We build small cars, some of them fully electric, and have no engine vacuum to help the driver brake. We need an electric brake booster that also does the work of the master cylinder and the anti-lock unit, delivered as one assembly.

1. Volume is 300,000 a year. Aim for a works cost of 240 euros.
2. Electric power alone must give 150 bar at all four wheels. The brakes take up 6 cm³ at 40 bar, 9 cm³ at 100 bar and 12 cm³ at 150 bar. It must reach 100 bar within 0.3 s.
3. The car must be able to set brake pressure without the driver feeling it, and to hold or lower each wheel's pressure separately. Use two diagonal circuits.
4. The pedal ratio is 4:1. In normal braking the foot force should rise to between 250 and 400 N within 80 mm of pedal travel.
5. With no power, 500 N at the foot must still give 40 bar in both circuits, within 150 mm of pedal travel.
6. Supply is 12 V nominal, 9 to 16 V, fused at 60 A.
7. It mounts on the firewall by M8 studs on a 74 x 78 mm rectangle, through a 30 mm stack, around a 70 mm opening. The pedal takes a 13.5 mm ball, centred 130 mm behind the mounting face and adjustable by 1 mm each way. The push rod tilts up to 3 degrees.
8. Wheel ports are M12 x 1 for ISO 4038 flares. Include the first length of each pipe, along routes that we supply.
9. Room ahead of the firewall, without pipes: 320 mm forward, 280 mm high, 220 mm wide.
10. Dry mass, without pipes: 7 kg at most.
11. The fluid is DOT 4. Carry at least 0.4 litre for pad wear, with a low-level signal.
12. It works in the engine bay at -40 to 80 °C, with splash and salt, for one million applications, mostly below 40 bar.
13. A workshop must be able to change the electronics without opening the hydraulics.

**Design reasoning**

**Separating the foot from the fluid**

Need 3 decides the layout. If the car is to change wheel pressure unnoticed, the pedal cannot push on the same fluid as the motor. The obvious alternative is a motor that helps push the master cylinder's rod. In a 22 mm bore (380 mm²), 12 cm³ takes 32 mm of stroke, so each pressure change would move the pedal, and wheel control would still need its own pump. I therefore use two pressure sources. A master cylinder serves the foot, and a motor-driven plunger serves the wheels. Solenoid valves choose between them.

In normal braking the master cylinder is shut off from the wheels and feeds a pedal simulator, a piston working against a spring and a rubber cone. A spring directly on the rod would be simpler, but the driver would have to compress it in a power failure too. It would take 1,190 N of the 2,000 N at the rod and leave about 16 bar. Behind a normally closed valve, the simulator costs nothing when the power is off.

**Braking with a dead battery**

500 N at the foot is 2,000 N on the rod. The spring between the two master pistons takes up to 188 N at full stroke, so a 22 mm bore gives (2,000 - 188) / 380 = 4.77 MPa, or 48 bar. The 8 bar in hand leaves about 290 N for seal drag. A 25 mm bore would give 37 bar and fail. A 19 mm bore gives more pressure but a quarter less fluid per millimetre, which makes a deeper pedal.

Two pistons in line each have 16 mm of stroke, one per circuit. Their 1.6 mm feed holes slip under the seals after about 2.2 mm and shut off the reservoir. A shoulder screw and a drawn cup cage the stronger spring, which fixes the gap between the pistons at rest, so both holes shut together. The seals sit in grooves in the bore. All rubber that touches the fluid is EPDM, as DOT 4 demands.

**Twelve kilonewtons inside 220 mm**

The plunger must sweep 12 cm³ and what it loses before its own feed holes shut. At 32 mm diameter (804 mm²) and 22 mm stroke it sweeps 17.7 cm³, with over 15 usable. At 150 bar the thrust is 15 x 804 = 12,060 N. A ball screw with 4 mm lead at 90% efficiency then needs 12,060 x 4 / (2π x 0.9) = 8.5 N m at its nut.

Driving the nut directly would need that torque from the motor. At the same diameter, the 24 mm rotor of a 3 N m motor would grow to 68 mm. Leaving out the gears saves 13 mm, so the unit would be about 230 mm wide, which is too much. One planetary stage with 18, 18 and 54 teeth gives 4:1 and, with a few per cent lost in the gears, brings the motor's share to about 2.2 N m of its 3 N m peak. A 40 mm plunger would need 3.4 N m, so 32 mm stays.

The thrust closes on itself. It runs from the nut through a four-point bearing into a holder, which screws onto the plunger's cylinder. The cylinder's 7 mm floor sees about 0.75 x 15 x 16.75² / 7² = 64 MPa, against a yield strength of about 275 for 6061-T6. Its sharp inner corner still needs a radius and a fatigue sum. Pressure between the 44 and 46 mm steps pushes the cylinder out of the block with 15 x 141 = 2.1 kN, and a circlip holds that. Three lugs in plastic shoes keep the plunger from turning.

The cost aim decides the ring gear. At peak torque each planet passes 3,000 / 9 / 3 = 111 N to a tooth. On a ring tooth 2 mm high, 8 mm wide and 2.6 mm thick at the root that is about 24 MPa, so I mould the ring in glass-filled PA6 instead of cutting it in steel. It floats in the holder on three lugs, which evens out the planets' loads. Sun and planets are hobbed, hardened and ground.

**Fourteen valves in one block**

Each wheel needs an inlet and an outlet valve. Two valves isolate the master cylinder, two the plunger and one the simulator, and one in the reservoir line serves for testing. Their rest states make the backup: master, inlet and test valves stand open, the others shut.

All fourteen enter one face of a 136 x 148 x 48 mm block. The motor and wheel ports take the opposite face. The master bore, plunger and simulator lie at right angles to each other, so every passage is a straight drilling square to a face. A casting would save chips but risks pores at 150 bar. I saw the block from extruded 6061, mill and drill it, ream the seats and shut 29 mouths with pressed steel balls. Valves and pressure sensors are bought cartridges, staked in, which spares a thread for each.

**The electronics on the outside**

The coils sit in a moulded PBT housing and slip over the valve cartridges. Three terminal rods and a sensor stalk run from the motor through the block to the board. Five M4 screws hold the unit, four of them in wells through board and lid, so it comes off from outside with the hydraulics closed. A foam gasket, O-rings at the wells and a bonded aluminium lid keep water out, and a membrane vent evens out the air pressure. The controller holds battery current to 55 A, below the fuse. The board has six layers of heavy copper.

**Firewall, reservoir and shells**

A 3.42 mm S355 plate carries four pressed studs. With the rod force taken at its centre, bending across the centre hole and one screw hole is 1,000 x 39 / ((113 - 16 - 7) x 3.42² / 6) = 222 MPa, against 355. Fatigue at the hole edges is still to be worked out. Three M6 screws clamp it to the block through steel sleeves, because the moulded spacer alone would creep and lose the clamp.

At this volume the motor can, end shield, simulator cap and shroud are deep-drawn steel, each in one thickness with generous radii. The bearing seats are drawn small and bored afterwards. Pistons, plunger and cylinder are turned and hard-anodised against wear. The reservoir is two PP shells, welded at a flat seam, with internal webs against filling pressure. It stands in rubber grommets and is held by two screws. The filler cap screws onto its neck with three turns of thread. A cap that snaps on would hold less surely, and a lost cap lets brake fluid out onto hot parts and water in. The thread makes the moulds of cap and neck dearer. The pipes are bent from coated steel tube on one 12.7 mm radius.

**Order of assembly**

Balls go into the washed block first, then valves and sensors, simulator, and master pistons with the rod. Spacer, plate, shroud, bellows and ball end follow. The plunger drive is built aside, pressed in as a unit and secured by the circlip. Then come the motor, the tested control unit, the reservoir, the plug and the pipes.

**Check against the brief**

1. Cost: not costed, which must be done before release. The moulded ring gear, drawn shells, staked cartridges and single block serve it.
2. 150 bar: met by calculation, with 2.2 of 3 N m. The screw's rating at 12 kN needs its supplier's confirmation. Volume: met, over 15 cm³. 100 bar in 0.3 s: to be tested. About 13.4 motor turns take 0.16 s at 5,000 rpm, before run-up.
3. Independent pressure, wheel control and diagonal circuits: met, with each front wheel paired to the opposite rear one.
4. Pedal feel: to be tested, because the rubber cone sets it. By sum it is (190 + 1,000 + 175) / 4 = 341 N at about 65 mm.
5. Backup: 48 bar less seal drag, met only if that stays under 290 N, which is to be measured. At 40 bar the pedal has moved (6,000 / 380 + 2.2) x 4 = 72 mm of the 150. The full stroke is 32 x 4 = 128 mm.
6. Fuse: met, 55 A of 60, if the limit includes the valve coils (7.5 A for the five of normal braking). Performance at 9 V: to be tested. Coil heat at 16 V, 16² / 8 = 32 W each: to be worked out.
7. Firewall: met. Studs stand 50.6 mm proud, the bellows is 62 mm across, the ball lies at 129.6 mm with 1.8 mm adjustment each way, and the rod can tilt over 4 degrees.
8. Ports and pipes: met. A plain drill would leave the flare a seat of 118 degrees where the standard has 115, so the ports' drill is ground to 115 degrees.
9. Room: met, 286 x 246 x 199 mm.
10. Mass: not settled, 6.96 kg by estimate with the harness plug. A solid block would make it 7.04 kg, so two pockets clear of the drillings, one in the block's underside and one beside the motor, take out 30 cm³ and with it 30 x 2.7 = 81 g, at the price of more milling. As the 40 g in hand are too few for an estimate, the finished unit must be weighed, and the block pocketed further if it is over 7 kg.
11. Reservoir: about 0.49 litre to the brim. How much of it lies above the float switch's signal is to be tested. To leave 0.4 litre for wear, the switch's height must be set to signal with at most 0.09 litre left.
12. Temperature, splash and life: to be tested, above all the plastic ring gear when hot, whose 24 MPa must first be set against the material's fatigue strength at that heat.
13. Exchange of electronics: met.

I accept some weak spots. Several passages are long and need step drills, and two crossings are out of a tool's reach, so the block is deburred thermally. The control unit is bonded shut and is replaced whole.

design.py (build123d, millimetres) builds the pieces and their assembly, and ends with product, the parts list, where each made piece names the folder of its shop programs. Its other words: bodies: what moves as one, the first standing still; joins: how the copies of a body hold; joints: a tree, each at 0 in the pose drawn; after: joints that move first; holds_by: the pair that keeps a setting, or hand, or load; stops: copies that meet at the end of a range; couples: gears, screws, belts and cables; springs: their two ends; cables: drawn only; order: each copy with the way it comes from, and how far; show: about six seconds of the product at work; stands: false if it is held, hung or bolted down; mounted: what a wall, door or bench holds; comes_out: pulls right out; slack: loose by nature, but captive; planet: wheels on a carrier; bends: pressed aside as the other moves; part_of: the larger machine; in_place: wound, tied or threaded where it sits; yearly: how many are made in a year; spec: the ratings, loads, sizes and flows of such a product. Part 1 of 3:

FILE: design.py
import math

from build123d import *


# Valve block. Its heights count from the face that carries the valves.
BLOCK_W, BLOCK_H, BLOCK_Z = 136, 48, 40
BLOCK_D = 148
SIDE = BLOCK_W / 2
TOP_Z = BLOCK_Z + BLOCK_H
FRONT_MOUTH, BREATHER = (51, 39), (-55, 33)  # mouths in the front face: x, height
# Milled clear of the drillings to save mass: centre of the mouth, way in, width, height, depth
BLOCK_POCKETS, POCKET_R = [((22, 0, 23), (0, 1, 0), 42, 34, 15), ((55, 132.5, BLOCK_H), (0, 0, -1), 18, 23, 24)], 6
PORTS = [(-55, 43), (-55, 60), (-55, 116), (-21, 135)]  # wheel ports, M12 x 1 to ISO 4038
PORT_D, PORT_DEPTH, PORT_THREAD, PORT_POINT = 12, 10.5, 9, 115  # the ports' drill is ground to the standard's seat of 115 degrees
FLARE_SLOPE = math.tan(math.radians(PORT_POINT / 2))
POINT = math.tan(math.radians(118 / 2))  # slope of a plain drill's point, which seats the rod's ball
FEEDS, FEED_D, FEED_DEPTH = (-46.5, -5, 36), 14, 10  # reservoir ports along x

# Master cylinder, along x
MASTER_Y, MASTER_H = 100, 24
MASTER_D, MASTER_END, STROKE = 22, -32, 32
PLAY, PRESS, TIGHT, BOND = 0.06, 0.04, 0.09, 0.1  # on the diameter: running, pressed, pressed hard, glued
SEAL_W, SEAL_GAP, SEAL_SECTION = 3, 2, 2.5  # lip seals and their grooves
MASTER_SEALS = (-11, 1, 43, 55)
FEED_GROOVES, FEED_GROOVE_W, FEED_GROOVE_D = (-5, 49), 7, 25
CHAMBERS, CHAMBER_D = ((MASTER_END, -17), (6, 39)), 24
FLOATING_L, HOLLOW_D, HOLLOW_L, FEED_HOLE_AT, FEED_HOLE_D = 38, 18, 26, 7.8, 1.6
FLOATING_X = MASTER_END + STROKE / 2
PRIMARY_X = FLOATING_X + FLOATING_L + STROKE / 2
SPRING_ROOM = STROKE / 2 + HOLLOW_L
# A screw and cup cage the stronger spring. This fixes where the floating piston rests, and both feed holes shut together.
CUP_T, FLOATING_SPIGOT, TIE, TIE_THREAD = 0.61, 2, (4, 20, 7, 3, 2), (3, 7)
CUP_H = SPRING_ROOM - FLOATING_SPIGOT - TIE[1]
CUP, CUP_HOLES = [(8.6, 0), (4.75, 0, 1.7), (4.75, CUP_H, 1.2), (0, CUP_H)], [((0, 0), TIE[0] + 0.5)]
MASTER_SPRING = dict(wire=1.8, outer=17, active_coils=9, free_length=64, fitted_length=SPRING_ROOM)  # 74 N at rest
CAGED_SPRING = dict(wire=2, outer=17, active_coils=8, free_length=56.5, fitted_length=SPRING_ROOM - CUP_T)  # 91 N at rest
MAGNET_D, MAGNET_L = 10, 5
SOCKET_D, SOCKET_L, ROD_BALL, RETAINER_L, RETAINER_BORE = 13, 13, 12, 6, 9.5
ROD_D, ROD_END_X, ROD_THREAD, LOCK_NUT_X, LOCK_NUT_H = 8, 200, 18, 184, 6.8
ROD_KNURL = (160, 175)  # along x; with the bellows pushed back, pliers hold the rod here while the ball end is set
BALL_END_AF, BALL_END_HEX, BALL_END_L, BALL_END_D, BALL_END_TAP, BALL_END_NECK = 14, 9, 40, 13.5, 11, (8, 17, 22)

# Firewall side, about the master axis
SPACER_L, SPACER_D, SPACER_RIM, SPACER_WALL, SPACER_RING = 23, 80, 11, 2.5, 32
PLATE_X, PLATE_T, PLATE_HOLE = SIDE + SPACER_L, 3.42, 16
PLATE = [(-56, -58, 35), (56, -58, 25), (56, 0, 15), (78, 20, 10), (78, 53, 10), (-56, 55, 30)]
PLATE_EYE, PLATE_EYE_D = (66, 42), 8
STUD_PITCH, STUD_D, STUD_L, STUD_NECK, STUD_SEAT = (74, 78), 8, 54, 4.5, 8.2  # M8 x 1.25 firewall studs
STUDS = [(i * STUD_PITCH[0] / 2, j * STUD_PITCH[1] / 2) for i in (-1, 1) for j in (-1, 1)]
SCREW_CIRCLE, SLEEVE_D, SLEEVE_WALL = 39, 11.112, 2.3  # three steel sleeves carry the unit on the plate
PLATE_SCREWS = [(SCREW_CIRCLE / 2 * math.cos(math.radians(a)), SCREW_CIRCLE / 2 * math.sin(math.radians(a))) for a in (60, 180, 300)]
SHROUD_T, SHROUD_D = 1.21, 57
SHROUD_L, SHROUD_FLARE, SHROUD_VENT = 35, 0.8, (3, 10)  # the bellows hooks behind the flare and breathes through the vent
SHROUD = [(SHROUD_D / 2 + SHROUD_FLARE, SHROUD_L), (SHROUD_D / 2, SHROUD_L - 2.5, 3), (SHROUD_D / 2, 0, 3.2), (0, 0)]
BELLOWS_X, BELLOWS_L, BELLOWS_WALL, BELLOWS_BAND = 113, 68, 1.6, (0.5, 5)
BELLOWS = [(30.5, 0), (30.5, 21, 4), (20.5, 23, 0.8), (25.5, 30, 2.2), (15, 37.5, 0.8), (21, 43, 2.2), (13, 49, 0.8),
           (20, 55, 2.2), (14.5, 59, 0.8), (19, 63.5, 2.2), (14, 66, 2.2), (5.4, 66, 0.5), (5.4, BELLOWS_L + 2)]

# Pedal simulator, along -y from the front face
SIM_X, SIM_H = -28.5, 25
SIM_DEPTH, SIM_STROKE, SIM_SEAL, SIM_CHAMBER = 33, 14, 11.5, 6
CAP_GROOVE = 5.556  # the cap stands in a ring groove, so the bore guides the piston right up to the face
CAP_RING, CAP_L, CAP_DIMPLE = (45, 0.6), 19, 0.8
CAP_T, CAP_SEAT, CAP_CONE, CAP_SLOPE = 2.28, (42, 6), 3, 0.5  # the cap stops the pedal's whole force; the block is staked over its cone
CAP_R = (CAP_SEAT[0] + TIGHT) / 2 - CAP_T
CAP_BODY = CAP_R - 2 * CAP_CONE * CAP_SLOPE
SIM_CAP = [(CAP_R, -CAP_SEAT[1]), (CAP_R, -CAP_CONE, 2.5), (CAP_BODY, CAP_CONE, 4.8), (CAP_BODY, CAP_L, 2.3), (9.3, CAP_L, 3.5),
           (7.8, CAP_L + CAP_DIMPLE, 1.2), (0, CAP_L + CAP_DIMPLE)]
SIM_PISTON_L, SIM_FLOOR, SIM_POCKET, STOP_PIN = 26, 13, 14.5, (6, 32)
SIM_ROOM = SIM_DEPTH + CAP_L + CAP_DIMPLE
STOP_PIN_AT = SIM_ROOM - SIM_STROKE - STOP_PIN[1]
SIM_SPRING = dict(wire=2, outer=14, active_coils=8.5, free_length=43, fitted_length=SIM_ROOM - SIM_FLOOR)  # 35 to 190 N
# From half stroke the piston also squeezes a cone of 80 Shore A rubber, which adds up to 1000 N
BUFFER_FOOT, BUFFER_CONE, BUFFER_D, BUFFER_NOSE, BUFFER_BORE = 4.5, 14, 26, 23, 15.2

# Motor can and pressure generator, about the plunger axis
MOTOR_X, MOTOR_Y = 14, 59
CAN_T, CAN_R, CAN_H, FLANGE_R, EAR_R = 1.52, 49, 108, 53.5, 6.5
NUT_BEARING, SHAFT_BEARING, TOP_BEARING = (25, 32, 52, 15), (12, 17.1, 28, 8), (10, 13.8, 22, 6)  # bore, inner ring, outside, width
# Both seats are drawn small and then bored: diameter and height of the shoulder. The shaft bearing is pressed in; the top one slides in and is bonded.
SHIELD_SEAT, CAN_SEAT, SEAT_STOCK = (SHAFT_BEARING[2] - PRESS / 2, 11.5), (TOP_BEARING[2] + BOND / 2, 108.5), 0.15
CAN_STEPS, CAN_STEP, BOSS_R, BOSS_FOOT, BOSS_TOP = (35, 63), 0.4, CAN_SEAT[0] / 2 - SEAT_STOCK, 100, 109.5
CAN = [(80, 0), (CAN_R + 2 * CAN_STEP, 0, 3.5), (CAN_R + 2 * CAN_STEP, CAN_STEPS[0] - 1, 3), (CAN_R + CAN_STEP, CAN_STEPS[0] + 1, 4),
       (CAN_R + CAN_STEP, CAN_STEPS[1] - 1, 3), (CAN_R, CAN_STEPS[1] + 1, 4), (CAN_R, CAN_H, 11),
       (33, CAN_H, 5), (23, BOSS_FOOT, 5), (BOSS_R, BOSS_FOOT, 3.5), (BOSS_R, BOSS_TOP, 1.5), (0, BOSS_TOP)]  # dished round the bearing boss
MOTOR_SCREWS = [(-57, -32.5), (47, -37), (24, 55), (-52, 30)]
DOWELS, DOWEL_D, DOWEL_L, DOWEL_DEPTH = [(31, 48), (-53, 20.5)], 4, 8, 5.5  # they centre the sun gear
MOTOR_RING, MOTOR_GROOVE = (102, 2), (51.9, 2.381, 1.3)  # O-ring under the can; its groove's radius, width and depth
CYLINDER_FLOOR, CYLINDER_END, CYLINDER_TOP, CYLINDER_THREAD = -4, 7, 64, 56  # M56 x 1.5
# The cylinder's bore is stepped, so that each O-ring clears the drillings above its own seat: diameter, top of the step, height of its ring
BORE_STEPS, LEAD_IN = [(44, 12, 4.75), (46, 25, 21.75), (50, BLOCK_H, 43.5)], 1.2
RING_CORD, RING_W, RING_DEPTH, RING_LAND, GALLERY, GALLERY_D, WET_GALLERY = 2, 2.5, 1.6, 1.5, (11, 19), 41, (29, 48)
CIRCLIP_GROOVE, CIRCLIP_T = (41.5, 1.85), 1.75  # DIN 471 for a shaft of 44
PLUNGER_D, PLUNGER_STROKE, PLUNGER_L, PLUNGER_FLOOR, PLUNGER_BORE = 32, 22, 43, 12, 28
PLUNGER_SEALS, PLUNGER_CHAMBER, PLUNGER_PLAY = (22, 30.5), (33.5, 19), 0.1
# The reservoir floods a groove between the two seals. At home the plunger's feed holes open its chamber to that groove.
WET_GROOVE, WET_GROOVE_D, WET_HOLE, PLUNGER_FEED, PLUNGER_DUCT = 26, 34, 2.5, 6.8, (12, 7.5)
# Three lugs in plastic shoes keep the plunger from turning
GUIDE_D, GUIDE_W, GUIDE_T, GUIDE_ROOT, GUIDE_FLOOR = 39, 7, 4, PLUNGER_D - PLUNGER_PLAY, 33.5
SLOT_W, SLOT_END, SLOT_R, SHOE_AT, SHOE_H, SHOE_PLAY = 12, 21.3, 3.2, 16.6, 6.2, 0.1
SCREW_D, LEAD, SPINDLE_L, FOOT_D, FOOT_L = 14, 4, 52, 16, 6  # the knurled foot bottoms in the plunger
CARRIER_D, CARRIER_T, DRIVE_D, DRIVE_AF, DRIVE_R = 52, 4.76, 22, 19, 2.5
MODULE, SUN, PLANET, GEAR_W, BACKLASH = 1, 18, 18, 8, 0.12
RING = SUN + 2 * PLANET
RATIO, ORBIT = 1 + RING / SUN, MODULE * (SUN + PLANET) / 2
PLANETS = [(ORBIT * math.cos(math.radians(a)), ORBIT * math.sin(math.radians(a))) for a in (0, 120, 240)]
PIN_D, PIN_L, PIN_HEAD, PLANET_BORE = 5, 13.3, 10, 8  # for needle cages K5x8x8
RING_D, LUG_W, HOLDER_D, HOLDER_THREAD, HOLDER_LIP, GEAR_ROOM = 62, 6.4, 66, 12.5, 2.5, 57.6
BEARING_SPACER = (31.75, 3.2, 3)  # diameter, wall, length
# The stator's three terminal rods, each in a tube, and the stalk of its Hall sensors pass straight through the block to the board
LEADS, TERMINAL_D, LEAD_D, LEAD_WALL, LEAD_HOLE, LEAD_L = [(6 + 12 * k, -37) for k in (-1, 0, 1)], 3, 6.35, 1.6, 6.6, 126
STALK_AT, STALK_D, STALK_END = (-17, -37), 7.5, 14
LEAD_HOLES = [*((at, LEAD_HOLE) for at in LEADS), (STALK_AT, STALK_D + 0.5)]
PLUNGER_Z = BLOCK_Z + CYLINDER_FLOOR + PLUNGER_STROKE
NUT_Z, HOLDER_Z, BEARING_Z = PLUNGER_Z + PLUNGER_FLOOR, TOP_Z + 1, BLOCK_Z + CYLINDER_TOP
CARRIER_Z = BEARING_Z + NUT_BEARING[3] + BEARING_SPACER[2]
GEAR_Z = CARRIER_Z + 5
SUN_Z, SUN_W = GEAR_Z + 0.6, GEAR_W + 2
SHIELD_Z, SHAFT_BEARING_Z, STATOR_Z, ROTOR_Z, TOP_BEARING_Z = 140, 143.5, 146, 157, 190
SHAFT_FLAT = 5.2  # drives the rotor
SHIELD_R, HUB_R = CAN_R + CAN_STEP - CAN_T - BOND / 2, SHIELD_SEAT[0] / 2 - SEAT_STOCK
SHIELD = [(SHIELD_R, -9), (SHIELD_R, 0, 3), (HUB_R, 0, 3.5), (HUB_R, 13, 1.5), (0, 13)]

# Hydraulic circuit: columns, rows and levels of the drillings
X1, X2, X3, X4, X5, X6, X7 = FEEDS[0], -38, -29.5, PORTS[3][0], -12.5, 27, FRONT_MOUTH[0]
Y0, Y1, Y2, Y3, Y4, Y5, Y6, Y7, Y8 = 30.5, PORTS[0][1], PORTS[1][1], 69, 77, 91, PORTS[2][1], 125, PORTS[3][1]
WET_Y, BREATHER_X, BREATHER_Y = 72, SIM_X - 16.5, 9.5
LOW, MID, HIGH, UPPER = 7.5, 17, 32, FRONT_MOUTH[1]
SEAT, NOSE, SENSOR_SEAT, VALVE_LIFT = (10, 11), (6, 14), (8, 6), 1  # diameter and depth
# Valves: x, y and the level that the axial port rises to. Every side port lies on LOW, and is the one on the wheels' side.
OPEN_VALVES = {"inlet 1": (X3, Y1, HIGH), "inlet 2": (X3, Y2, HIGH), "inlet 3": (X5, Y6, MID), "inlet 4": (X5, Y8, MID),
               "test": (FEED_GROOVES[1], Y8, MID)}  # the test valve has the reservoir at its side port
MASTER_VALVES = {"master A": (X4, Y4, MASTER_H), "master B": (X6, Y7, MASTER_H)}
SHUT_VALVES = {**{f"outlet {k + 1}": (X1, y, HIGH) for k, (_, y) in enumerate(PORTS)},
               "plunger A": (X2, Y4, MID), "plunger B": (X3, Y7, MID), "simulator": (X7, 41, UPPER)}
VALVES = OPEN_VALVES | MASTER_VALVES | SHUT_VALVES
CHECK_VALVE = (X1, MASTER_Y, HIGH)  # opens from the return line to its side port
PRESSURE_SENSORS, TRAVEL_SENSOR = [(X7, Y2, UPPER), (X2, 89, MID)], (X7, MASTER_Y)
FINE, RISER, PASSAGE, MOUTH = 3, 3.4, 3.9, 5.9  # a mouth is reamed, and its ball is 0.1 larger
PLUGGED = [  # from the mouth to the end
    *[((-SIDE, y, LOW), (x, y, LOW)) for x, y, _ in (VALVES[f"inlet {k + 1}"] for k in range(4))],  # wheels
    ((-SIDE, Y4, LOW), (X4, Y4, LOW)), ((X3, SIM_DEPTH, HIGH), (X3, Y4 + 2, HIGH)), ((X3, Y4, 0), (X3, Y4, HIGH)),  # circuit A
    ((SIDE, Y7, LOW), (X3 + 1, Y7, LOW)), ((X5, BLOCK_D, MID), (X5, Y6, MID)), ((X5, Y7, 0), (X5, Y7, MID)),  # circuit B
    ((-SIDE, Y3, MID), (4, Y3, MID)), ((X2, BLOCK_D, MID), (X2, Y3, MID)), ((-SIDE, Y7, MID), (X3, Y7, MID)),  # plunger
    ((-SIDE, MASTER_Y, LOW), (X2, MASTER_Y, LOW)), ((X2, MASTER_Y, 0), (X2, MASTER_Y, MID)),  # check valve to the plunger
    ((-SIDE, WET_Y, UPPER), (0, WET_Y, UPPER)), ((X1, WET_Y, BLOCK_H), (X1, WET_Y, HIGH)),  # return to the plunger's seals
    ((X4, SIM_DEPTH, MASTER_H), (X4, Y5, MASTER_H)),  # floating piston's chamber
    ((X6, BLOCK_D, MASTER_H), (X6, MASTER_Y + 10, MASTER_H)), ((X6, Y5, BLOCK_H), (X6, Y5, MASTER_H + 2)),  # primary chamber
    ((SIDE, Y5, UPPER), (X6 - 2, Y5, UPPER)), ((X7, 0, UPPER), (X7, Y5, UPPER)),  # primary chamber to the simulator valve
    ((X7, 0, LOW), (X7, 38, LOW)), ((SIDE, Y0, LOW), (SIM_X - 0.5, Y0, LOW)), ((SIM_X, Y0, 0), (SIM_X, Y0, MID)),  # simulator
    ((SIDE, Y8, LOW), (FEEDS[2] - 2, Y8, LOW)), ((FEEDS[2], Y8, 0), (FEEDS[2], Y8, HIGH)),  # reservoir to the test valve
    ((FEED_GROOVES[1], BLOCK_D, MID), (FEED_GROOVES[1], MASTER_Y + 9, MID)),  # test valve to the primary feed groove
    ((-SIDE, BREATHER_Y, BREATHER[1]), (BREATHER_X, BREATHER_Y, BREATHER[1])),  # simulator's breather
]
UNPLUGGED = [((x, BLOCK_D - FEED_DEPTH, HIGH), (x, y, HIGH)) for x, y in zip(FEEDS, (Y1 - 2, MASTER_Y + 6, Y8 - 3))]  # the first is the return
UNPLUGGED += [((x, y, BLOCK_H - PORT_DEPTH), (x, y, LOW)) for x, y in PORTS]
UNPLUGGED += [((x, y, SENSOR_SEAT[1]), (x, y, h)) for x, y, h in PRESSURE_SENSORS]
UNPLUGGED += [((BREATHER_X, CAP_SEAT[1], BREATHER[1]), (BREATHER_X, BREATHER_Y, BREATHER[1]))]
AXIAL = [((x, y, NOSE[1]), (x, y, h)) for x, y, h in (*VALVES.values(), CHECK_VALVE)]
# Tapped holes: thread, its depth, core drill, its depth
M3, M4, M5, M6 = (3, 8, 2.5, 9.5), (4, 13, 3.3, 15), (5, 11, 4.2, 13), (6, 14, 5, 16.5)
SINK, BREATHER_HOLE, BREATHER_RING, DEEP_BALL = (7.5, 30), (6.5, 12), (9.5, 0.5), 6
STAKE_RING, STAKE_SINK, CLINCH_AT, CLINCH_W, CLINCH_DEPTH = 0.8, 0.5, 1.3, 1, 0.4  # round each cartridge and pressure sensor
CLINCHED = [(SEAT[0], [*VALVES.values(), CHECK_VALVE]), (SENSOR_SEAT[0], PRESSURE_SENSORS)]

# Control unit. The housing's heights count from the underside of its floor.
FLOOR_Z, FLOOR_T, WALL, DRAFT, GASKET_T, GASKET_GAP, GASKET_W = 17, 2.5, 3, 0.75, 2.4, 1.6, 3.1
TRAY = [(-111, 12, 8), (-96, 5, 12), (-70, 0.5, 20), (-53, 0.5, 6), (-46, -15, 8), (36, -15, 10), (66, 22, 12), (66, 146, 8), (-111, 146, 14)]
BOX = [(-66, 23, 6), (-45, 2, 6), (45, 2, 6), (66, 23, 6), (66, 146, 8), (-66, 146, 8)]
STEP, BLEND = [(-42, -8, 3), (7, -8, 3), (7, 3), (-42, 3)], 2
# The unit is built and tested closed, and screwed on from outside: four of its screws lie in wells that pass through board and lid.
CORNER_SCREW, PEG_AT, PEG, POST_D, HEAD_ROOM = (60, 7), (-60, 7), (4, 4), 11, (7.6, 4.5)
WELLS, WELL_D, WELL_BORE, WELL_HOLE = [(-54, 25), (-54, 88.5), (52, 78), (6, 132.5)], 12, 8.2, 12.8
HOUSING_SCREWS = [CORNER_SCREW, *WELLS]
LIMITER_D, POST_RING, POST_RECESS = 5.8, (6, 1), 8.6  # a ring seals each well against the block
VENT_AT, VENT_D, WINDOW_AT, WINDOW = (-82, 128), 8, (-26.5, 20), (35, 26)  # the capacitors stand through the window
POCKETS = [(s * 51.5, z, 6, 6, 12) for s in (-1, 1) for z in (6.5, 14)] + [(-81, -4, 7, 6.5, 3.8)]  # x, z, width, height, y of the floor
LID_T, LID_H, LID_R, LID_GAP = 0.91, 6.4, 2.7, 0.5
PADS, PAD = [(20, 36), (-84, 36)], (44, 20, 8)  # they lead the heat of the bridge and of the earth line's transistors into the lid
BOARD_Z, BOARD_T, BOARD_INSET = 8, 1.6, 4
BOARD_SCREWS = [(-96, 22), (-96, 124), (-74, 72), (-3, 8), (42, 12), (36, 88), (24, 134)]
PIN_PITCH, PIN_HOLE, POWER_HOLE = 2.54, 1, 4.2  # the battery's two contacts are 4 across
PLUG_AT, COLLAR, HEADER = (-95, 73), (22, 74, 22), (15, 62)
CAM_PEG_D, CAM_PEG_Z, CAM_PEG_END, KEY_Y, KEY = 5, 12.5, 16, -20, (1.5, 2.5)  # for the plug's lever, and against a plug turned round
POWER_PINS = [(-4, -24), (4, -24)]
SIGNAL_PINS = [(i * PIN_PITCH, 2 * j * PIN_PITCH) for j in range(-1, 5) for i in (-1, 1)]
PHASE_PINS, PHASE_HOLE, MOTOR_SOCKET = [(MOTOR_X + x, MOTOR_Y + y) for x, y in LEADS], 3.6, (6, 7)
HALL_AT = (MOTOR_X + STALK_AT[0], MOTOR_Y + STALK_AT[1])
HALL_PINS = [(2.6 * math.cos(math.radians(72 * k)), 2.6 * math.sin(math.radians(72 * k))) for k in range(5)]

# Reservoir, drawn in x and z
TANK = [(-188, 36, 12), (-166, 18, 14), (-74, 18, 12), (-62, 57, 8), (56, 57, 12), (56, 89, 12), (-76, 89, 12),
        (-84, 92, 14), (-157, 92, 12), (-163, 73, 8), (-188, 69, 12)]
TANK_GAP, TANK_BASE, TANK_TOP, TANK_WALL, TANK_R = 4, 28, 26, 2.2, 9  # depths
SEAM_Y = BLOCK_D + TANK_GAP + TANK_BASE
NIPPLE_D, NIPPLE_L, TANK_SCREW, EAR_T = 9, 13, (14, 47.5), 4
CROSS_SCREW, TANK_LUG_W, TANK_LUG_HOLE = (131, BLOCK_Z + HIGH), 15, 6.4  # y and z of a second screw, in the block's left face

WEBS, WEB_Z, WEB_L, WEB_T = (-141, -122, -102, -84), 55, 50, 1.8  # welded at the seam, against the pressure of filling
NECK_AT, FILLER_D, FILLER_H, FILLER_RIBS = (-162, 49), 57, 12, 18
NECK_D, NECK_L, NECK_THREAD = 32, 14.5, (34, 3, 10)  # the thread's diameter, pitch and length
LEVEL_AT, LEVEL_D = (-112, 45), 14

PIPE_D, PIPE_WALL, BEND_R, FLARE = 6.35, 0.7, 12.7, (8.8, 1.4)
NUT_NOSE, NUT_SHANK, LONG_NUT_SHANK = 2.3, 10.7, 14.2

ROUTES = [
    [(-55, 43, 125), (-58, 28, 171), (-26, -8, 177), (36, -13, 174), (86, -2, 182), (109, 0, 155), (206, 2, 70), (254, 4, 40), (286, 4, 4)],
    [(-55, 60, 139), (-32, 13, 168), (13, -1, 179), (69, 7, 172), (81, 12, 135), (86, 10, 85), (111, -72, 16), (124, -108, 21),
     (183, -162, 1), (226, -128, 67), (236, -128, 110), (263, -128, 123), (259, -140, 135)],
    [(-55, 116, 102), (-31, 108, 210), (-6, 72, 206), (31, 14, 208), (55, -30, 175), (113, -42, 138), (205, -44, 48), (243, -43, 2), (257, -44, 10)],
    [(-21, 135, 212), (1, 88, 208), (24, 55, 211), (33, 30, 219), (45, -1, 201), (69, -19, 177), (110, -26, 149), (237, -20, 54),
     (308, -12, 3), (330, -8, 8)],
]
PORT_Z = TOP_Z - PORT_DEPTH - (PORT_D - 1 - FLARE[0]) / 2 / FLARE_SLOPE


def outline(points, plane=Plane.XY):
    """A face through (x, y) or (x, y, corner radius)."""
    area = sum(a[0] * b[1] - a[1] * b[0] for a, b in zip(points, points[1:] + points[:1]))
    with BuildSketch(plane) as sketch:
        Polygon(*[p[:2] for p in points[::1 if area > 0 else -1]], align=None)
        for radius in {p[2] for p in points if len(p) > 2}:
            fillet([v for v in sketch.vertices() for p in points if p[2:] == (radius,) and math.dist((v.X, v.Y), p[:2]) < 1e-6], radius)
    return sketch.sketch


def shifted(points, by, closed=True):
    """The same line moved to its left, which is inward on a closed one."""
    corners, moved = [Vector(p[:2]) for p in points], []
    for k, p in enumerate(corners):
        come, go = (p - corners[k - 1]).normalized(), (corners[(k + 1) % len(corners)] - p).normalized()
        if not closed:
            come, go = go if k == 0 else come, come if k == len(corners) - 1 else go
        q = p + Vector(0, 0, by).cross(come + go) / (1 + come.dot(go))
        moved.append((q.X, q.Y, *(r - by * math.copysign(1, come.cross(go).Z) for r in points[k][2:])))
    return moved


def turned(points):
    """A half section through (radius, z) or (radius, z, corner radius)."""
    return outline(points, Plane.XZ)


def drawn(points, thickness):
    """The half section of a shell whose wall lies to the right of the line."""
    return turned(points + shifted(points, -thickness, closed=False)[::-1])


def grooves(radius, floor, centres, width):
    """Corners of square grooves in a turned face, in the order of their centres."""
    way = width / 2 if centres[-1] >= centres[0] else -width / 2
    return [p for z in centres for p in ((radius, z - way), (floor, z - way), (floor, z + way), (radius, z + way))]


def drill(mouth, way, d, depth, point=118):
    """The room that a drill leaves."""
    tip = depth + d / 2 / math.tan(math.radians(point / 2))
    return Plane(mouth, z_dir=way) * Solid.revolve(turned([(0, 0), (d / 2, 0), (d / 2, depth), (0, tip)]).face(), 360, Axis.Z)


def stages(mouth, end, fine=False):
    """A drilling as (start, way, diameter, depth); one over 10 diameters deep gets a wider mouth."""
    start, run = Vector(mouth), Vector(end) - Vector(mouth)
    way, d = run.normalized(), FINE if fine else RISER if run.Z else PASSAGE
    wide = max(run.length - 10 * d, 8) if run.length > 10 * (d - 0.1) and not run.Z else 0
    return [(start, way, MOUTH, wide)] * bool(wide) + [(start + way * wide, way, d, run.length - wide)]


def drillings():
    return [s for ends in PLUGGED + UNPLUGGED for s in stages(*ends)] + [s for ends in AXIAL for s in stages(*ends, fine=True)]


MOUTHS = [stages(*ends)[0] for ends in PLUGGED]


def ball_places(d):
    """Centre and way in of the balls that shut the mouths of that diameter."""
    return [(at + way * (d / 2 + 0.4 + DEEP_BALL * (at == Vector(X7, 0, UPPER))), way) for at, way, size, _ in MOUTHS if size == d]


def tapped_holes():
    """Mouth, way and sizes of the block's screw holes."""
    return ([((x, y, 0), (0, 0, 1), M4) for x, y in HOUSING_SCREWS]
            + [((MOTOR_X + x, MOTOR_Y + y, BLOCK_H), (0, 0, -1), M5) for x, y in MOTOR_SCREWS]
            + [((SIDE, MASTER_Y + y, MASTER_H + z), (-1, 0, 0), M6) for y, z in PLATE_SCREWS]
            + [((TANK_SCREW[0], BLOCK_D, TANK_SCREW[1] - BLOCK_Z), (0, -1, 0), M5), ((-SIDE, CROSS_SCREW[0], CROSS_SCREW[1] - BLOCK_Z), (1, 0, 0), M5)])


def gear(teeth, root, tip, backlash):
    """Involute teeth of 20 degrees, the first on +x."""
    pitch, pressure = MODULE * teeth / 2, math.radians(20)
    base = pitch * math.cos(pressure)
    start = max(base, root)

    def flank(r, side, k):
        roll = math.acos(min(base / r, 1))
        half = (math.pi * MODULE / 2 - backlash) / (2 * pitch) + math.tan(pressure) - pressure - math.tan(roll) + roll
        return Vector(r, 0).rotate(Axis.Z, math.degrees(side * half) + 360 * k / teeth)

    with BuildSketch() as sketch:
        with BuildLine():
            for k in range(teeth):
                for side in (-1, 1):
                    ThreePointArc(*(flank(r, side, k) for r in (start, (start + tip) / 2, tip)))
                    if root < start:
                        Line(flank(root, side, k), flank(start, side, k))
                RadiusArc(flank(tip, -1, k), flank(tip, 1, k), -tip)
                RadiusArc(flank(root, 1, k), flank(root, -1, k + 1), -root)
        make_face()
    return sketch.sketch


def two_flats(d, across, corner=0):
    with BuildSketch() as sketch:
        Circle(d / 2)
        Rectangle(2 * d, across, mode=Mode.INTERSECT)
        if corner:
            fillet(sketch.vertices().filter_by(lambda v: abs(v.Y) > 1), corner)
    return sketch.sketch


UP = (Align.CENTER, Align.CENTER, Align.MIN)
DOWN = (Align.CENTER, Align.CENTER, Align.MAX)


# Recesses in the two bores: diameter, start and end
MASTER_ROOMS = [(CHAMBER_D, *span) for span in CHAMBERS] + [(MASTER_D + 2 * SEAL_GAP, x - SEAL_W / 2, x + SEAL_W / 2) for x in MASTER_SEALS]
MASTER_ROOMS += [(FEED_GROOVE_D, x - FEED_GROOVE_W / 2, x + FEED_GROOVE_W / 2) for x in FEED_GROOVES]
SIM_ROOMS = [(MASTER_D + 2 * SEAL_GAP, SIM_SEAL - SEAL_W / 2, SIM_SEAL + SEAL_W / 2), (CHAMBER_D, SIM_DEPTH - SIM_CHAMBER, SIM_DEPTH)]


SIM_MOUTH = Plane((SIM_X, 0, SIM_H), z_dir=(0, 1, 0))


def make_machined_block():
    master = Plane.YZ.shift_origin((0, MASTER_Y, MASTER_H))
    with BuildPart() as block:
        Box(BLOCK_W, BLOCK_D, BLOCK_H, align=(Align.CENTER, Align.MIN, Align.MIN))
        for mouth, way, width, height, depth in BLOCK_POCKETS:
            with BuildSketch(Plane(mouth, (1, 0, 0), way)):
                RectangleRounded(width, height, POCKET_R)
            extrude(amount=depth, mode=Mode.SUBTRACT)
        add(SIM_MOUTH * make_tube(CAP_SEAT[0], CAP_GROOVE, CAP_SEAT[1]), mode=Mode.SUBTRACT)
        for plane, rooms in ((master, [(MASTER_D, MASTER_END, SIDE), *MASTER_ROOMS]), (SIM_MOUTH, [(MASTER_D, 0, SIM_DEPTH), *SIM_ROOMS])):
            for d, start, end in rooms:
                with Locations(plane.offset(start)):
                    Cylinder(d / 2, end - start, align=UP, mode=Mode.SUBTRACT)
        for d, top, _ in BORE_STEPS:
            with Locations((MOTOR_X, MOTOR_Y, top)):
                CounterSinkHole(d / 2, (d + LEAD_IN) / 2, top - max([0, *(h for _, h, _ in BORE_STEPS if h < top)]), counter_sink_angle=60)
        with Locations((MOTOR_X, MOTOR_Y, BLOCK_H)):
            for at, d in LEAD_HOLES:
                with Locations(at):
                    Hole(d / 2)
            with Locations(*DOWELS):
                Hole(DOWEL_D / 2 - 0.01, DOWEL_DEPTH + 1)
        radius, width, depth = MOTOR_GROOVE
        add(Pos(MOTOR_X, MOTOR_Y, BLOCK_H - depth) * make_tube(2 * radius + width, width, depth), mode=Mode.SUBTRACT)
        with Locations(*[(x, y) for x, y, _ in (*VALVES.values(), CHECK_VALVE)]):
            Hole(SEAT[0] / 2, SEAT[1])
            Hole(NOSE[0] / 2, NOSE[1])
        with Locations(*[at[:2] for at in (*PRESSURE_SENSORS, TRAVEL_SENSOR)]):
            Hole(SENSOR_SEAT[0] / 2, SENSOR_SEAT[1])
        with Locations(*[(x, y, BLOCK_H) for x, y in PORTS]):
            Hole(PORT_D / 2, PORT_THREAD)
        add([drill((x, y, BLOCK_H), (0, 0, -1), PORT_D - 1, PORT_DEPTH, PORT_POINT) for x, y in PORTS], mode=Mode.SUBTRACT)
        with Locations((*CORNER_SCREW, BLOCK_H)):
            Hole(SINK[0] / 2, SINK[1])
        with Locations(PEG_AT):
            Hole(PEG[0] / 2 + 0.1, PEG[1] + 1)
        with Locations(*[Plane.XZ.offset(-BLOCK_D) * Pos(x, HIGH) for x in FEEDS]):
            Hole(FEED_D / 2, FEED_DEPTH)
        with Locations(Plane.XZ * Pos(BREATHER)):
            CounterBoreHole(BREATHER_HOLE[0] / 2, BREATHER_RING[0] / 2, BREATHER_RING[1], BREATHER_HOLE[1])
        add([drill(at, way, d, depth, 180) for at, way, (d, depth, _, _) in tapped_holes()], mode=Mode.SUBTRACT)
        add([drill(at, way, d, depth, 140) for at, way, (_, _, d, depth) in tapped_holes()], mode=Mode.SUBTRACT)
        for d in (MOUTH, PASSAGE, RISER, FINE):
            add([drill(*stage) for stage in drillings() if stage[2] == d], mode=Mode.SUBTRACT)
    return block.part


def make_block():
    """Staking sinks a ring round a mouth, and pushes its metal over the cap as a lip, or into the groove of a cartridge or sensor."""
    cap, sunk, cone = CAP_SEAT[0] / 2, CAP_RING[1], CAP_CONE - 0.5
    with BuildPart() as block:
        add(make_machined_block())
        with Locations(SIM_MOUTH):
            Cylinder(CAP_RING[0] / 2, sunk, align=UP, mode=Mode.SUBTRACT)
            add(make_round([(cap, cone), (cap - (cone - sunk) * CAP_SLOPE, sunk), (cap + 0.1, sunk), (cap + 0.1, cone)]))
        for seat, places in CLINCHED:
            with Locations(*[at[:2] for at in places]):
                Cylinder(seat / 2 + STAKE_RING, STAKE_SINK, align=UP, mode=Mode.SUBTRACT)
            with Locations(*[(x, y, CLINCH_AT - CLINCH_W / 2) for x, y, _ in places]):
                add(make_tube(seat + 0.2, CLINCH_DEPTH + 0.1 - PRESS / 2, CLINCH_W))
    return block.part


PISTON_R = (MASTER_D - PLAY) / 2
PISTON_SKIRT = [(HOLLOW_D / 2, HOLLOW_L), (HOLLOW_D / 2, 0), (PISTON_R - 0.7, 0), (PISTON_R, 1.5)]
PRIMARY_L = PLATE_X - PRIMARY_X
SOCKET_TIP = PRIMARY_L - SOCKET_L - SOCKET_D / 2 / POINT
ROD_X = PRIMARY_X + SOCKET_TIP + ROD_BALL / 2 * math.hypot(1, 1 / POINT)
RETAINER_X = ROD_X + 2.6


def make_floating_piston():
    end = FLOATING_L + FLOATING_SPIGOT
    with BuildPart() as piston:
        revolve(turned([*PISTON_SKIRT, (PISTON_R, FLOATING_L - 1), (PISTON_R - 0.5, FLOATING_L), (6.3, FLOATING_L),
                        (6.3, end), (0, end), (0, HOLLOW_L)]))
        add([drill((0, 0, end), (0, 0, -1), *M3[:2], 180), drill((0, 0, end), (0, 0, -1), *M3[2:])], mode=Mode.SUBTRACT)
        with Locations((0, 0, FEED_HOLE_AT)):
            Cylinder(FEED_HOLE_D / 2, MASTER_D, rotation=(0, 90, 0), mode=Mode.SUBTRACT)
    return piston.part


def make_primary_piston():
    with BuildPart() as piston:
        revolve(turned([*PISTON_SKIRT, (PISTON_R, PRIMARY_L - 0.5), (PISTON_R - 0.5, PRIMARY_L), (SOCKET_D / 2, PRIMARY_L),
                        (SOCKET_D / 2, PRIMARY_L - SOCKET_L), (0, SOCKET_TIP), (0, HOLLOW_L + MAGNET_L),
                        ((MAGNET_D + BOND) / 2, HOLLOW_L + MAGNET_L), ((MAGNET_D + BOND) / 2, HOLLOW_L)]))
        with Locations((0, 0, FEED_HOLE_AT)):
            Cylinder(FEED_HOLE_D / 2, MASTER_D, rotation=(0, 90, 0), mode=Mode.SUBTRACT)
    return piston.part


def make_spring_cup():
    with BuildPart() as cup:
        revolve(drawn(CUP, CUP_T))
        Hole(CUP_HOLES[0][1] / 2)
    return cup.part


def make_rod():
    """Knurled behind its thread."""
    length = ROD_END_X - ROD_X
    with BuildPart() as rod:
        revolve(turned([(0, 0), (ROD_D / 2, 0), (ROD_D / 2, length - 0.8), (ROD_D / 2 - 0.8, length), (0, length)]))
        Sphere(ROD_BALL / 2)
    return rod.part


def make_rod_retainer():
    """Knurled outside."""
    r = (SOCKET_D + PRESS) / 2
    with BuildPart() as retainer:
        revolve(turned([(5.65, 0), (r - 0.2, 0), (r, 0.5), (r, RETAINER_L), (RETAINER_BORE / 2, RETAINER_L), (RETAINER_BORE / 2, 1.3)]))
    return retainer.part


def make_ball_end():
    centre, r = BALL_END_L - BALL_END_D / 2, BALL_END_D / 2
    neck, cone, waist = BALL_END_NECK
    with BuildPart() as end:
        revolve(turned([(0, 0), (r, 0), (r, cone), (neck / 2, waist), (neck / 2, centre), (0, centre)]))
        with Locations((0, 0, centre)):
            Sphere(r)
        fillet(end.edges().filter_by(GeomType.CIRCLE).filter_by(lambda e: abs(e.radius - neck / 2) < 0.01), 2)
        with BuildSketch():
            RegularPolygon(BALL_END_AF / 2, 6, major_radius=False)
        extrude(amount=BALL_END_HEX)
        Hole(ROD_D / 2, BALL_END_TAP)
        add(drill((0, 0, 0), (0, 0, 1), 6.8, BALL_END_TAP + 2.5), mode=Mode.SUBTRACT)
    return end.part


def make_spacer():
    """Ribbed distance piece; z runs from the plate to the block."""
    r, hub, lean = SPACER_D / 2, MASTER_D / 2 + 0.5, math.tan(math.radians(DRAFT))
    with BuildPart() as spacer:
        with BuildSketch():
            with PolarLocations((r + hub) / 2, 8, 22.5):
                Rectangle(r - hub - 2, 2.2)
        extrude(amount=SPACER_L, taper=DRAFT)
        revolve(turned([(SPACER_RING - 1.1, 0), (SPACER_RING + 1.1, 0), (SPACER_RING + 0.8, SPACER_L), (SPACER_RING - 0.8, SPACER_L)]))
        revolve(turned([(hub + 3, SPACER_L), (r - 2, SPACER_RIM), (r, SPACER_RIM), (r, SPACER_L)]), mode=Mode.SUBTRACT)
        revolve(turned([(hub, 0), (r, 0), (r - SPACER_RIM * lean, SPACER_RIM), (r - SPACER_WALL, SPACER_RIM),
                        (r - SPACER_WALL - SPACER_RIM * lean, SPACER_WALL, 1), (hub + 3, SPACER_WALL, 1),
                        (hub + 3 - SPACER_L * lean, SPACER_L), (hub + SPACER_L * lean, SPACER_L)]))
        with BuildSketch():
            with Locations(*PLATE_SCREWS):
                Circle(SLEEVE_D / 2 + 2.5)
        extrude(amount=SPACER_L, taper=DRAFT)
        with Locations(*PLATE_SCREWS):
            Cone(SLEEVE_D / 2 + 0.12, SLEEVE_D / 2 + 0.12 + SPACER_L * lean, SPACER_L, align=UP, mode=Mode.SUBTRACT)
    return spacer.part


def make_tube(d, wall, length):
    with BuildPart() as tube:
        Cylinder(d / 2, length, align=UP)
        Hole(d / 2 - wall)
    return tube.part


def make_sleeve():
    return make_tube(SLEEVE_D, SLEEVE_WALL, SPACER_L)


def make_bearing_spacer():
    return make_tube(*BEARING_SPACER)


def make_lead_tube():
    return make_tube(LEAD_D, LEAD_WALL, LEAD_L)


def spring_tube(outer, wire, fitted_length, **_):
    return make_tube(outer, wire, fitted_length)


def make_master_spring():
    return spring_tube(**MASTER_SPRING)


def make_caged_spring():
    return spring_tube(**CAGED_SPRING)


def make_simulator_spring():
    return spring_tube(**SIM_SPRING)


PLATE_HOLES = [((0, 0), PLATE_HOLE), (PLATE_EYE, PLATE_EYE_D), *((at, STUD_D + 0.1) for at in STUDS), *((at, 6.6) for at in PLATE_SCREWS)]


def make_firewall_plate():
    with BuildPart() as plate:
        extrude(outline(PLATE), PLATE_T)
        for at, d in PLATE_HOLES:
            with Locations(at):
                Hole(d / 2)
    return plate.part


STUD = [(0, -3), (7, -3, 1), (7, 0), (STUD_SEAT / 2, 0), (STUD_SEAT / 2, STUD_NECK), (STUD_D / 2, STUD_NECK),
        (STUD_D / 2, STUD_L - 5), (3, STUD_L - 4), (3, STUD_L, 1), (0, STUD_L)]


def make_stud():
    """Its seat is knurled, and cuts into the plate."""
    with BuildPart() as stud:
        revolve(turned(STUD))
    return stud.part


SHROUD_HOLES = [((0, 0), PLATE_HOLE + 2), *((at, 6.6) for at in PLATE_SCREWS)]


def make_shroud():
    with BuildPart() as shroud:
        revolve(drawn(SHROUD, SHROUD_T))
        split(bisect_by=Plane.XY.offset(SHROUD_L), keep=Keep.BOTTOM)
        for at, d in SHROUD_HOLES:
            with Locations(at):
                Hole(d / 2, 2 * SHROUD_T)
        add(drill((0, 0, SHROUD_VENT[1]), (0, -1, 0), SHROUD_VENT[0], SHROUD_D), mode=Mode.SUBTRACT)
    return shroud.part

def make_bellows():
    bead, sleeve, flare = SHROUD_D / 2 - 0.4, BELLOWS[0][0] - 1, PLATE_X + PLATE_T + SHROUD_L - 2.5 - BELLOWS_X
    band = BELLOWS[0][0] + BELLOWS_BAND[0]
    with BuildPart() as bellows:
        revolve(drawn(BELLOWS, -BELLOWS_WALL))
        revolve(turned([(bead, 0), (band, 0), (band, BELLOWS_BAND[1]), (sleeve, BELLOWS_BAND[1] + 2), (sleeve, flare + 1.5), (bead, flare)]))
    return bellows.part


def make_simulator_piston():
    seat = STOP_PIN[0] / 2 - 0.015
    with BuildPart() as piston:
        revolve(turned([(0, 0), (2.5, 0), (2.5, 1.5), (PISTON_R - 0.7, 1.5), (PISTON_R, 3), (PISTON_R, SIM_PISTON_L - 0.5),
                        (PISTON_R - 0.5, SIM_PISTON_L), (SIM_POCKET / 2, SIM_PISTON_L), (SIM_POCKET / 2, SIM_FLOOR), (seat, SIM_FLOOR),
                        (seat, STOP_PIN_AT), (0, STOP_PIN_AT)]))
    return piston.part

def make_buffer():
    """Its foot sticks in the end of the cap."""
    foot, bore = CAP_BODY + 0.2, BUFFER_BORE / 2
    with BuildPart() as buffer:
        revolve(turned([(bore, 0), (bore + 0.1, -BUFFER_FOOT), (foot - 0.1, -BUFFER_FOOT, 2.3), (foot, 0), (BUFFER_D / 2, 0),
                        (BUFFER_NOSE / 2, BUFFER_CONE, 1), (bore + 0.3, BUFFER_CONE, 1)]))
    return buffer.part


def make_simulator_cap():
    with BuildPart() as cap:
        revolve(drawn(SIM_CAP, CAP_T))
    return cap.part


def guide_pocket():
    with BuildSketch() as pocket:
        Circle(GUIDE_ROOT / 2)
        with PolarLocations(SLOT_END / 2, 3):
            RectangleRounded(SLOT_END, SLOT_W, SLOT_R)
    return pocket.sketch


def guide_lugs():
    with BuildSketch() as lugs:
        with PolarLocations(GUIDE_D / 2, 3):
            Rectangle(GUIDE_D / 2, GUIDE_W)
        Circle(GUIDE_D / 2, mode=Mode.INTERSECT)
        Circle(GUIDE_ROOT / 2)
        fillet(lugs.vertices().filter_by(lambda v: math.hypot(v.X, v.Y) < GUIDE_ROOT / 2 + 0.1), 2)
    return lugs.sketch


def make_cylinder():
    """Pressed into the lowest and the highest step, on lands that follow their O-rings."""
    (low, z1), (mid, z2), (high, z3) = ((d / 2, z) for d, _, z in BORE_STEPS)
    bore, floor, thread, slip, tight, half = PLUNGER_D / 2, CYLINDER_FLOOR, CYLINDER_THREAD / 2, 0.05, PRESS / 2, RING_W / 2
    room, room_top, wet, collar = PLUNGER_CHAMBER[0] / 2, PLUNGER_CHAMBER[1], WET_GALLERY[1] / 2, z3 - half - RING_LAND
    outside = [(low - 1, floor - CYLINDER_END), (low - slip, floor - CYLINDER_END + 2),
               *grooves(low - slip, CIRCLIP_GROOVE[0] / 2, [-CIRCLIP_GROOVE[1] / 2], CIRCLIP_GROOVE[1]),
               *grooves(low - slip, low - RING_DEPTH, [z1], RING_W)[:3], (low + tight, z1 + half),
               (low + tight, GALLERY[0]), (GALLERY_D / 2, GALLERY[0]), (GALLERY_D / 2, GALLERY[1]), (mid - slip, GALLERY[1]),
               *grooves(mid - slip, mid - RING_DEPTH, [z2], RING_W), (mid - slip, WET_GALLERY[0]), (wet, WET_GALLERY[0]), (wet, collar),
               (high - slip, collar), *grooves(high - slip, high - RING_DEPTH, [z3], RING_W)[:3], (high + tight, z3 + half),
               (high + tight, BLOCK_H), (thread, BLOCK_H), (thread, CYLINDER_TOP - 1), (thread - 1, CYLINDER_TOP)]
    with BuildPart() as cylinder:
        revolve(turned([(0, floor - CYLINDER_END), *outside, (bore, CYLINDER_TOP), *grooves(bore, bore + SEAL_GAP, PLUNGER_SEALS[::-1], SEAL_W),
                        (bore, room_top), (room, room_top), (room, floor), (0, floor)]))
        with Locations((0, 0, WET_GROOVE)):
            Cylinder(WET_GROOVE_D / 2, SEAL_W, mode=Mode.SUBTRACT)
        extrude(Pos(0, 0, GUIDE_FLOOR) * guide_pocket(), CYLINDER_TOP, mode=Mode.SUBTRACT)
        for d, z in ((FINE, MID), (WET_HOLE, WET_GROOVE)):
            with Locations((0, 0, z)):
                Cylinder(d / 2, CYLINDER_THREAD, rotation=(0, 90, 0), mode=Mode.SUBTRACT)
    return cylinder.part


PLUNGER_DRILLINGS = [hole for s in (-1, 1) for hole in (((0, s * PLUNGER_DUCT[0], 0), (0, 0, 1), FINE, PLUNGER_DUCT[1]),
                                                        ((0, s * PLUNGER_D / 2, PLUNGER_FEED), (0, -s, 0), FEED_HOLE_D, PLUNGER_D / 2 - PLUNGER_DUCT[0]))]


def make_plunger():
    r = (PLUNGER_D - PLUNGER_PLAY) / 2
    with BuildPart() as plunger:
        revolve(turned([(0, 0), (r - 1, 0), (r, 2), (r, PLUNGER_L - GUIDE_T), (0, PLUNGER_L - GUIDE_T)]))
        extrude(Pos(0, 0, PLUNGER_L - GUIDE_T) * guide_lugs(), GUIDE_T)
        with Locations((0, 0, PLUNGER_L)):
            CounterBoreHole(FOOT_D / 2, PLUNGER_BORE / 2, PLUNGER_L - PLUNGER_FLOOR, PLUNGER_L - PLUNGER_FLOOR + FOOT_L)
        add([drill(*hole) for hole in PLUNGER_DRILLINGS], mode=Mode.SUBTRACT)
    return plunger.part


def make_guide_shoe():
    """Caps a lug and slides, greased, in its slot; z points away from the plunger."""
    half, depth = SLOT_W / 2 - SHOE_PLAY, SLOT_END - SHOE_PLAY - SHOE_AT
    with BuildPart() as shoe:
        with BuildSketch():
            Rectangle(2 * half, SHOE_H)
        extrude(amount=depth, taper=DRAFT)
        fillet(shoe.edges().filter_by(Axis.Y).group_by(Axis.Z)[-1], SLOT_R - SHOE_PLAY)
        with BuildSketch():
            Rectangle(GUIDE_W + SHOE_PLAY, GUIDE_T + SHOE_PLAY)
        extrude(amount=GUIDE_D / 2 - SHOE_AT, taper=DRAFT, mode=Mode.SUBTRACT)
    return shoe.part


def make_holder():
    """Screws onto the cylinder, clamps the nut's bearing and carries the ring gear."""
    seat, gears, r = BEARING_Z - HOLDER_Z, GEAR_Z - HOLDER_Z, HOLDER_D / 2
    thread, race, shoulder = CYLINDER_THREAD / 2, NUT_BEARING[2] / 2, seat + NUT_BEARING[3]
    with BuildPart() as holder:
        revolve(turned([(thread, 0), (r, 0), (r, gears + GEAR_W), (RING_D / 2, gears + GEAR_W), (RING_D / 2, gears), (GEAR_ROOM / 2, gears),
                        (GEAR_ROOM / 2, shoulder + HOLDER_LIP), (race - 2.5, shoulder + HOLDER_LIP), (race - 2.5, shoulder), (race, shoulder), (race, seat + 0.5),
                        (thread + 0.3, seat + 0.5), (thread + 0.3, HOLDER_THREAD), (thread, HOLDER_THREAD)]))
        with Locations((0, 0, gears)), PolarLocations(r, 3, 60):
            Box(8, LUG_W, GEAR_W, align=UP, mode=Mode.SUBTRACT)
    return holder.part


def make_carrier():
    with BuildPart() as carrier:
        Cylinder(CARRIER_D / 2, CARRIER_T, align=UP)
        extrude(two_flats(DRIVE_D, DRIVE_AF, DRIVE_R), CARRIER_T, mode=Mode.SUBTRACT)
        with Locations(*PLANETS):
            Hole(PIN_D / 2 - 0.015)
    return carrier.part


PLANET_PIN = [(0, 0), (PIN_D / 2 - 0.4, 0), (PIN_D / 2, 0.7), (PIN_D / 2, PIN_L), (PIN_HEAD / 2, PIN_L), (PIN_HEAD / 2, PIN_L + 2.5, 0.5), (0, PIN_L + 2.5)]


def make_planet_pin():
    with BuildPart() as pin:
        revolve(turned(PLANET_PIN))
    return pin.part


def make_planet():
    with BuildPart() as planet:
        extrude(gear(PLANET, MODULE * (PLANET / 2 - 1.25), MODULE * (PLANET / 2 + 1), BACKLASH), GEAR_W)
        Hole(PLANET_BORE / 2)
    return planet.part


def make_ring_gear():
    """Floats in the holder, keyed by three lugs, so that the planets share the load."""
    r, top = RING_D / 2 - 0.2, SHIELD_Z - GEAR_Z - 0.5
    with BuildPart() as ring:
        Cylinder(r, GEAR_W, align=UP)
        # a collar under the end shield keeps it down
        revolve(turned([(r - 2.6, GEAR_W), (r - 0.2, GEAR_W), (r - 0.4, top), (r - 2.4, top)]))
        with PolarLocations(r, 3, 60):
            Box(3.6, LUG_W - 0.25, GEAR_W, align=UP)
        extrude(Rot(0, 0, 180 / RING) * gear(RING, MODULE * (RING / 2 - 0.75), MODULE * (RING / 2 + 1.25), -BACKLASH), GEAR_W, mode=Mode.SUBTRACT)
    return ring.part


SHOULDER_D = 15
SHAFT_SEATS = [(SHAFT_BEARING[0] + 0.01, SHAFT_BEARING_Z - SUN_Z, TOP_BEARING_Z - SUN_Z),
               (TOP_BEARING[0] + 0.01, TOP_BEARING_Z - SUN_Z, TOP_BEARING_Z + TOP_BEARING[3] - SUN_Z)]


def make_motor_shaft():
    with BuildPart() as shaft:
        extrude(gear(SUN, MODULE * (SUN / 2 - 1.25), MODULE * (SUN / 2 + 1), BACKLASH), SUN_W)
        Cylinder(SHOULDER_D / 2, SHAFT_SEATS[0][1], align=UP)
        for d, start, end in SHAFT_SEATS:
            with Locations((0, 0, start)):
                Cylinder(d / 2, end - start, align=UP)
        with Locations((SHAFT_FLAT + SHOULDER_D / 2, 0, ROTOR_Z - SUN_Z)):
            Box(SHOULDER_D, SHOULDER_D, TOP_BEARING_Z - ROTOR_Z, align=UP, mode=Mode.SUBTRACT)
    return shaft.part


SHIELD_HOLES = [((0, 0), 21), *LEAD_HOLES]


def make_end_shield():
    with BuildPart() as shield:
        revolve(drawn(SHIELD, CAN_T))
        Cylinder(SHIELD_SEAT[0] / 2, SHIELD_SEAT[1], align=UP, mode=Mode.SUBTRACT)
        for at, d in SHIELD_HOLES:
            with Locations(at):
                Hole(d / 2)
    return shield.part


CAN_HOLES = [(at, 5.5) for at in MOTOR_SCREWS] + [(at, DOWEL_D + 0.1) for at in DOWELS]


def make_motor_can():
    with BuildSketch() as flange:
        Circle(FLANGE_R)
        for x, y in MOTOR_SCREWS + DOWELS:  # each ear blends into the flange by two tangents
            reach, angle = math.hypot(x, y), math.degrees(math.atan2(y, x))
            spread = math.degrees(math.acos((FLANGE_R - EAR_R) / reach))
            out = [Vector(1, 0).rotate(Axis.Z, angle + side * spread) for side in (-1, 1)]
            Polygon((0, 0), out[0] * FLANGE_R, Vector(x, y) + out[0] * EAR_R, Vector(x, y) + out[1] * EAR_R, out[1] * FLANGE_R, align=None)
        with Locations(*MOTOR_SCREWS[:2]):
            Circle(EAR_R)
        for screw, dowel in zip(MOTOR_SCREWS[2:], DOWELS):  # each rear ear takes a screw and a dowel
            SlotCenterPoint((Vector(screw) + Vector(dowel)) / 2, dowel, 2 * EAR_R)
    with BuildPart() as can:
        revolve(drawn(CAN, CAN_T))
        Cylinder(CAN_SEAT[0] / 2, CAN_SEAT[1], align=UP, mode=Mode.SUBTRACT)
        extrude(flange.sketch, 2 * CAN_H, both=True, mode=Mode.INTERSECT)
        for at, d in CAN_HOLES:
            with Locations(at):
                Hole(d / 2, 2 * CAN_T)
    return can.part


def placed(pins, at):
    return [(at[0] + x, at[1] + y) for x, y in pins]


BOX_H, STEP_H = BLOCK_Z - FLOOR_Z, 6
COIL_PINS, SENSOR_PINS = [(-PIN_PITCH, 0), (PIN_PITCH, 0)], [(k * PIN_PITCH, 0) for k in (-1, 0, 1)]
COIL_HOLES = [p for at in VALVES.values() for p in placed(COIL_PINS, at)]
FLOOR_HOLES = [*((at[:2], 8) for at in (*PRESSURE_SENSORS, TRAVEL_SENSOR)), (HALL_AT, STALK_D + 1), (VENT_AT, VENT_D)]
STEP_ROOM = [(STEP[0][0] + 2.2, STEP[0][1] + 2.2, 1), (STEP[1][0] - 2.2, STEP[1][1] + 2.2, 1), (STEP[1][0] - 2.2, 2), (STEP[0][0] + 2.2, 2)]
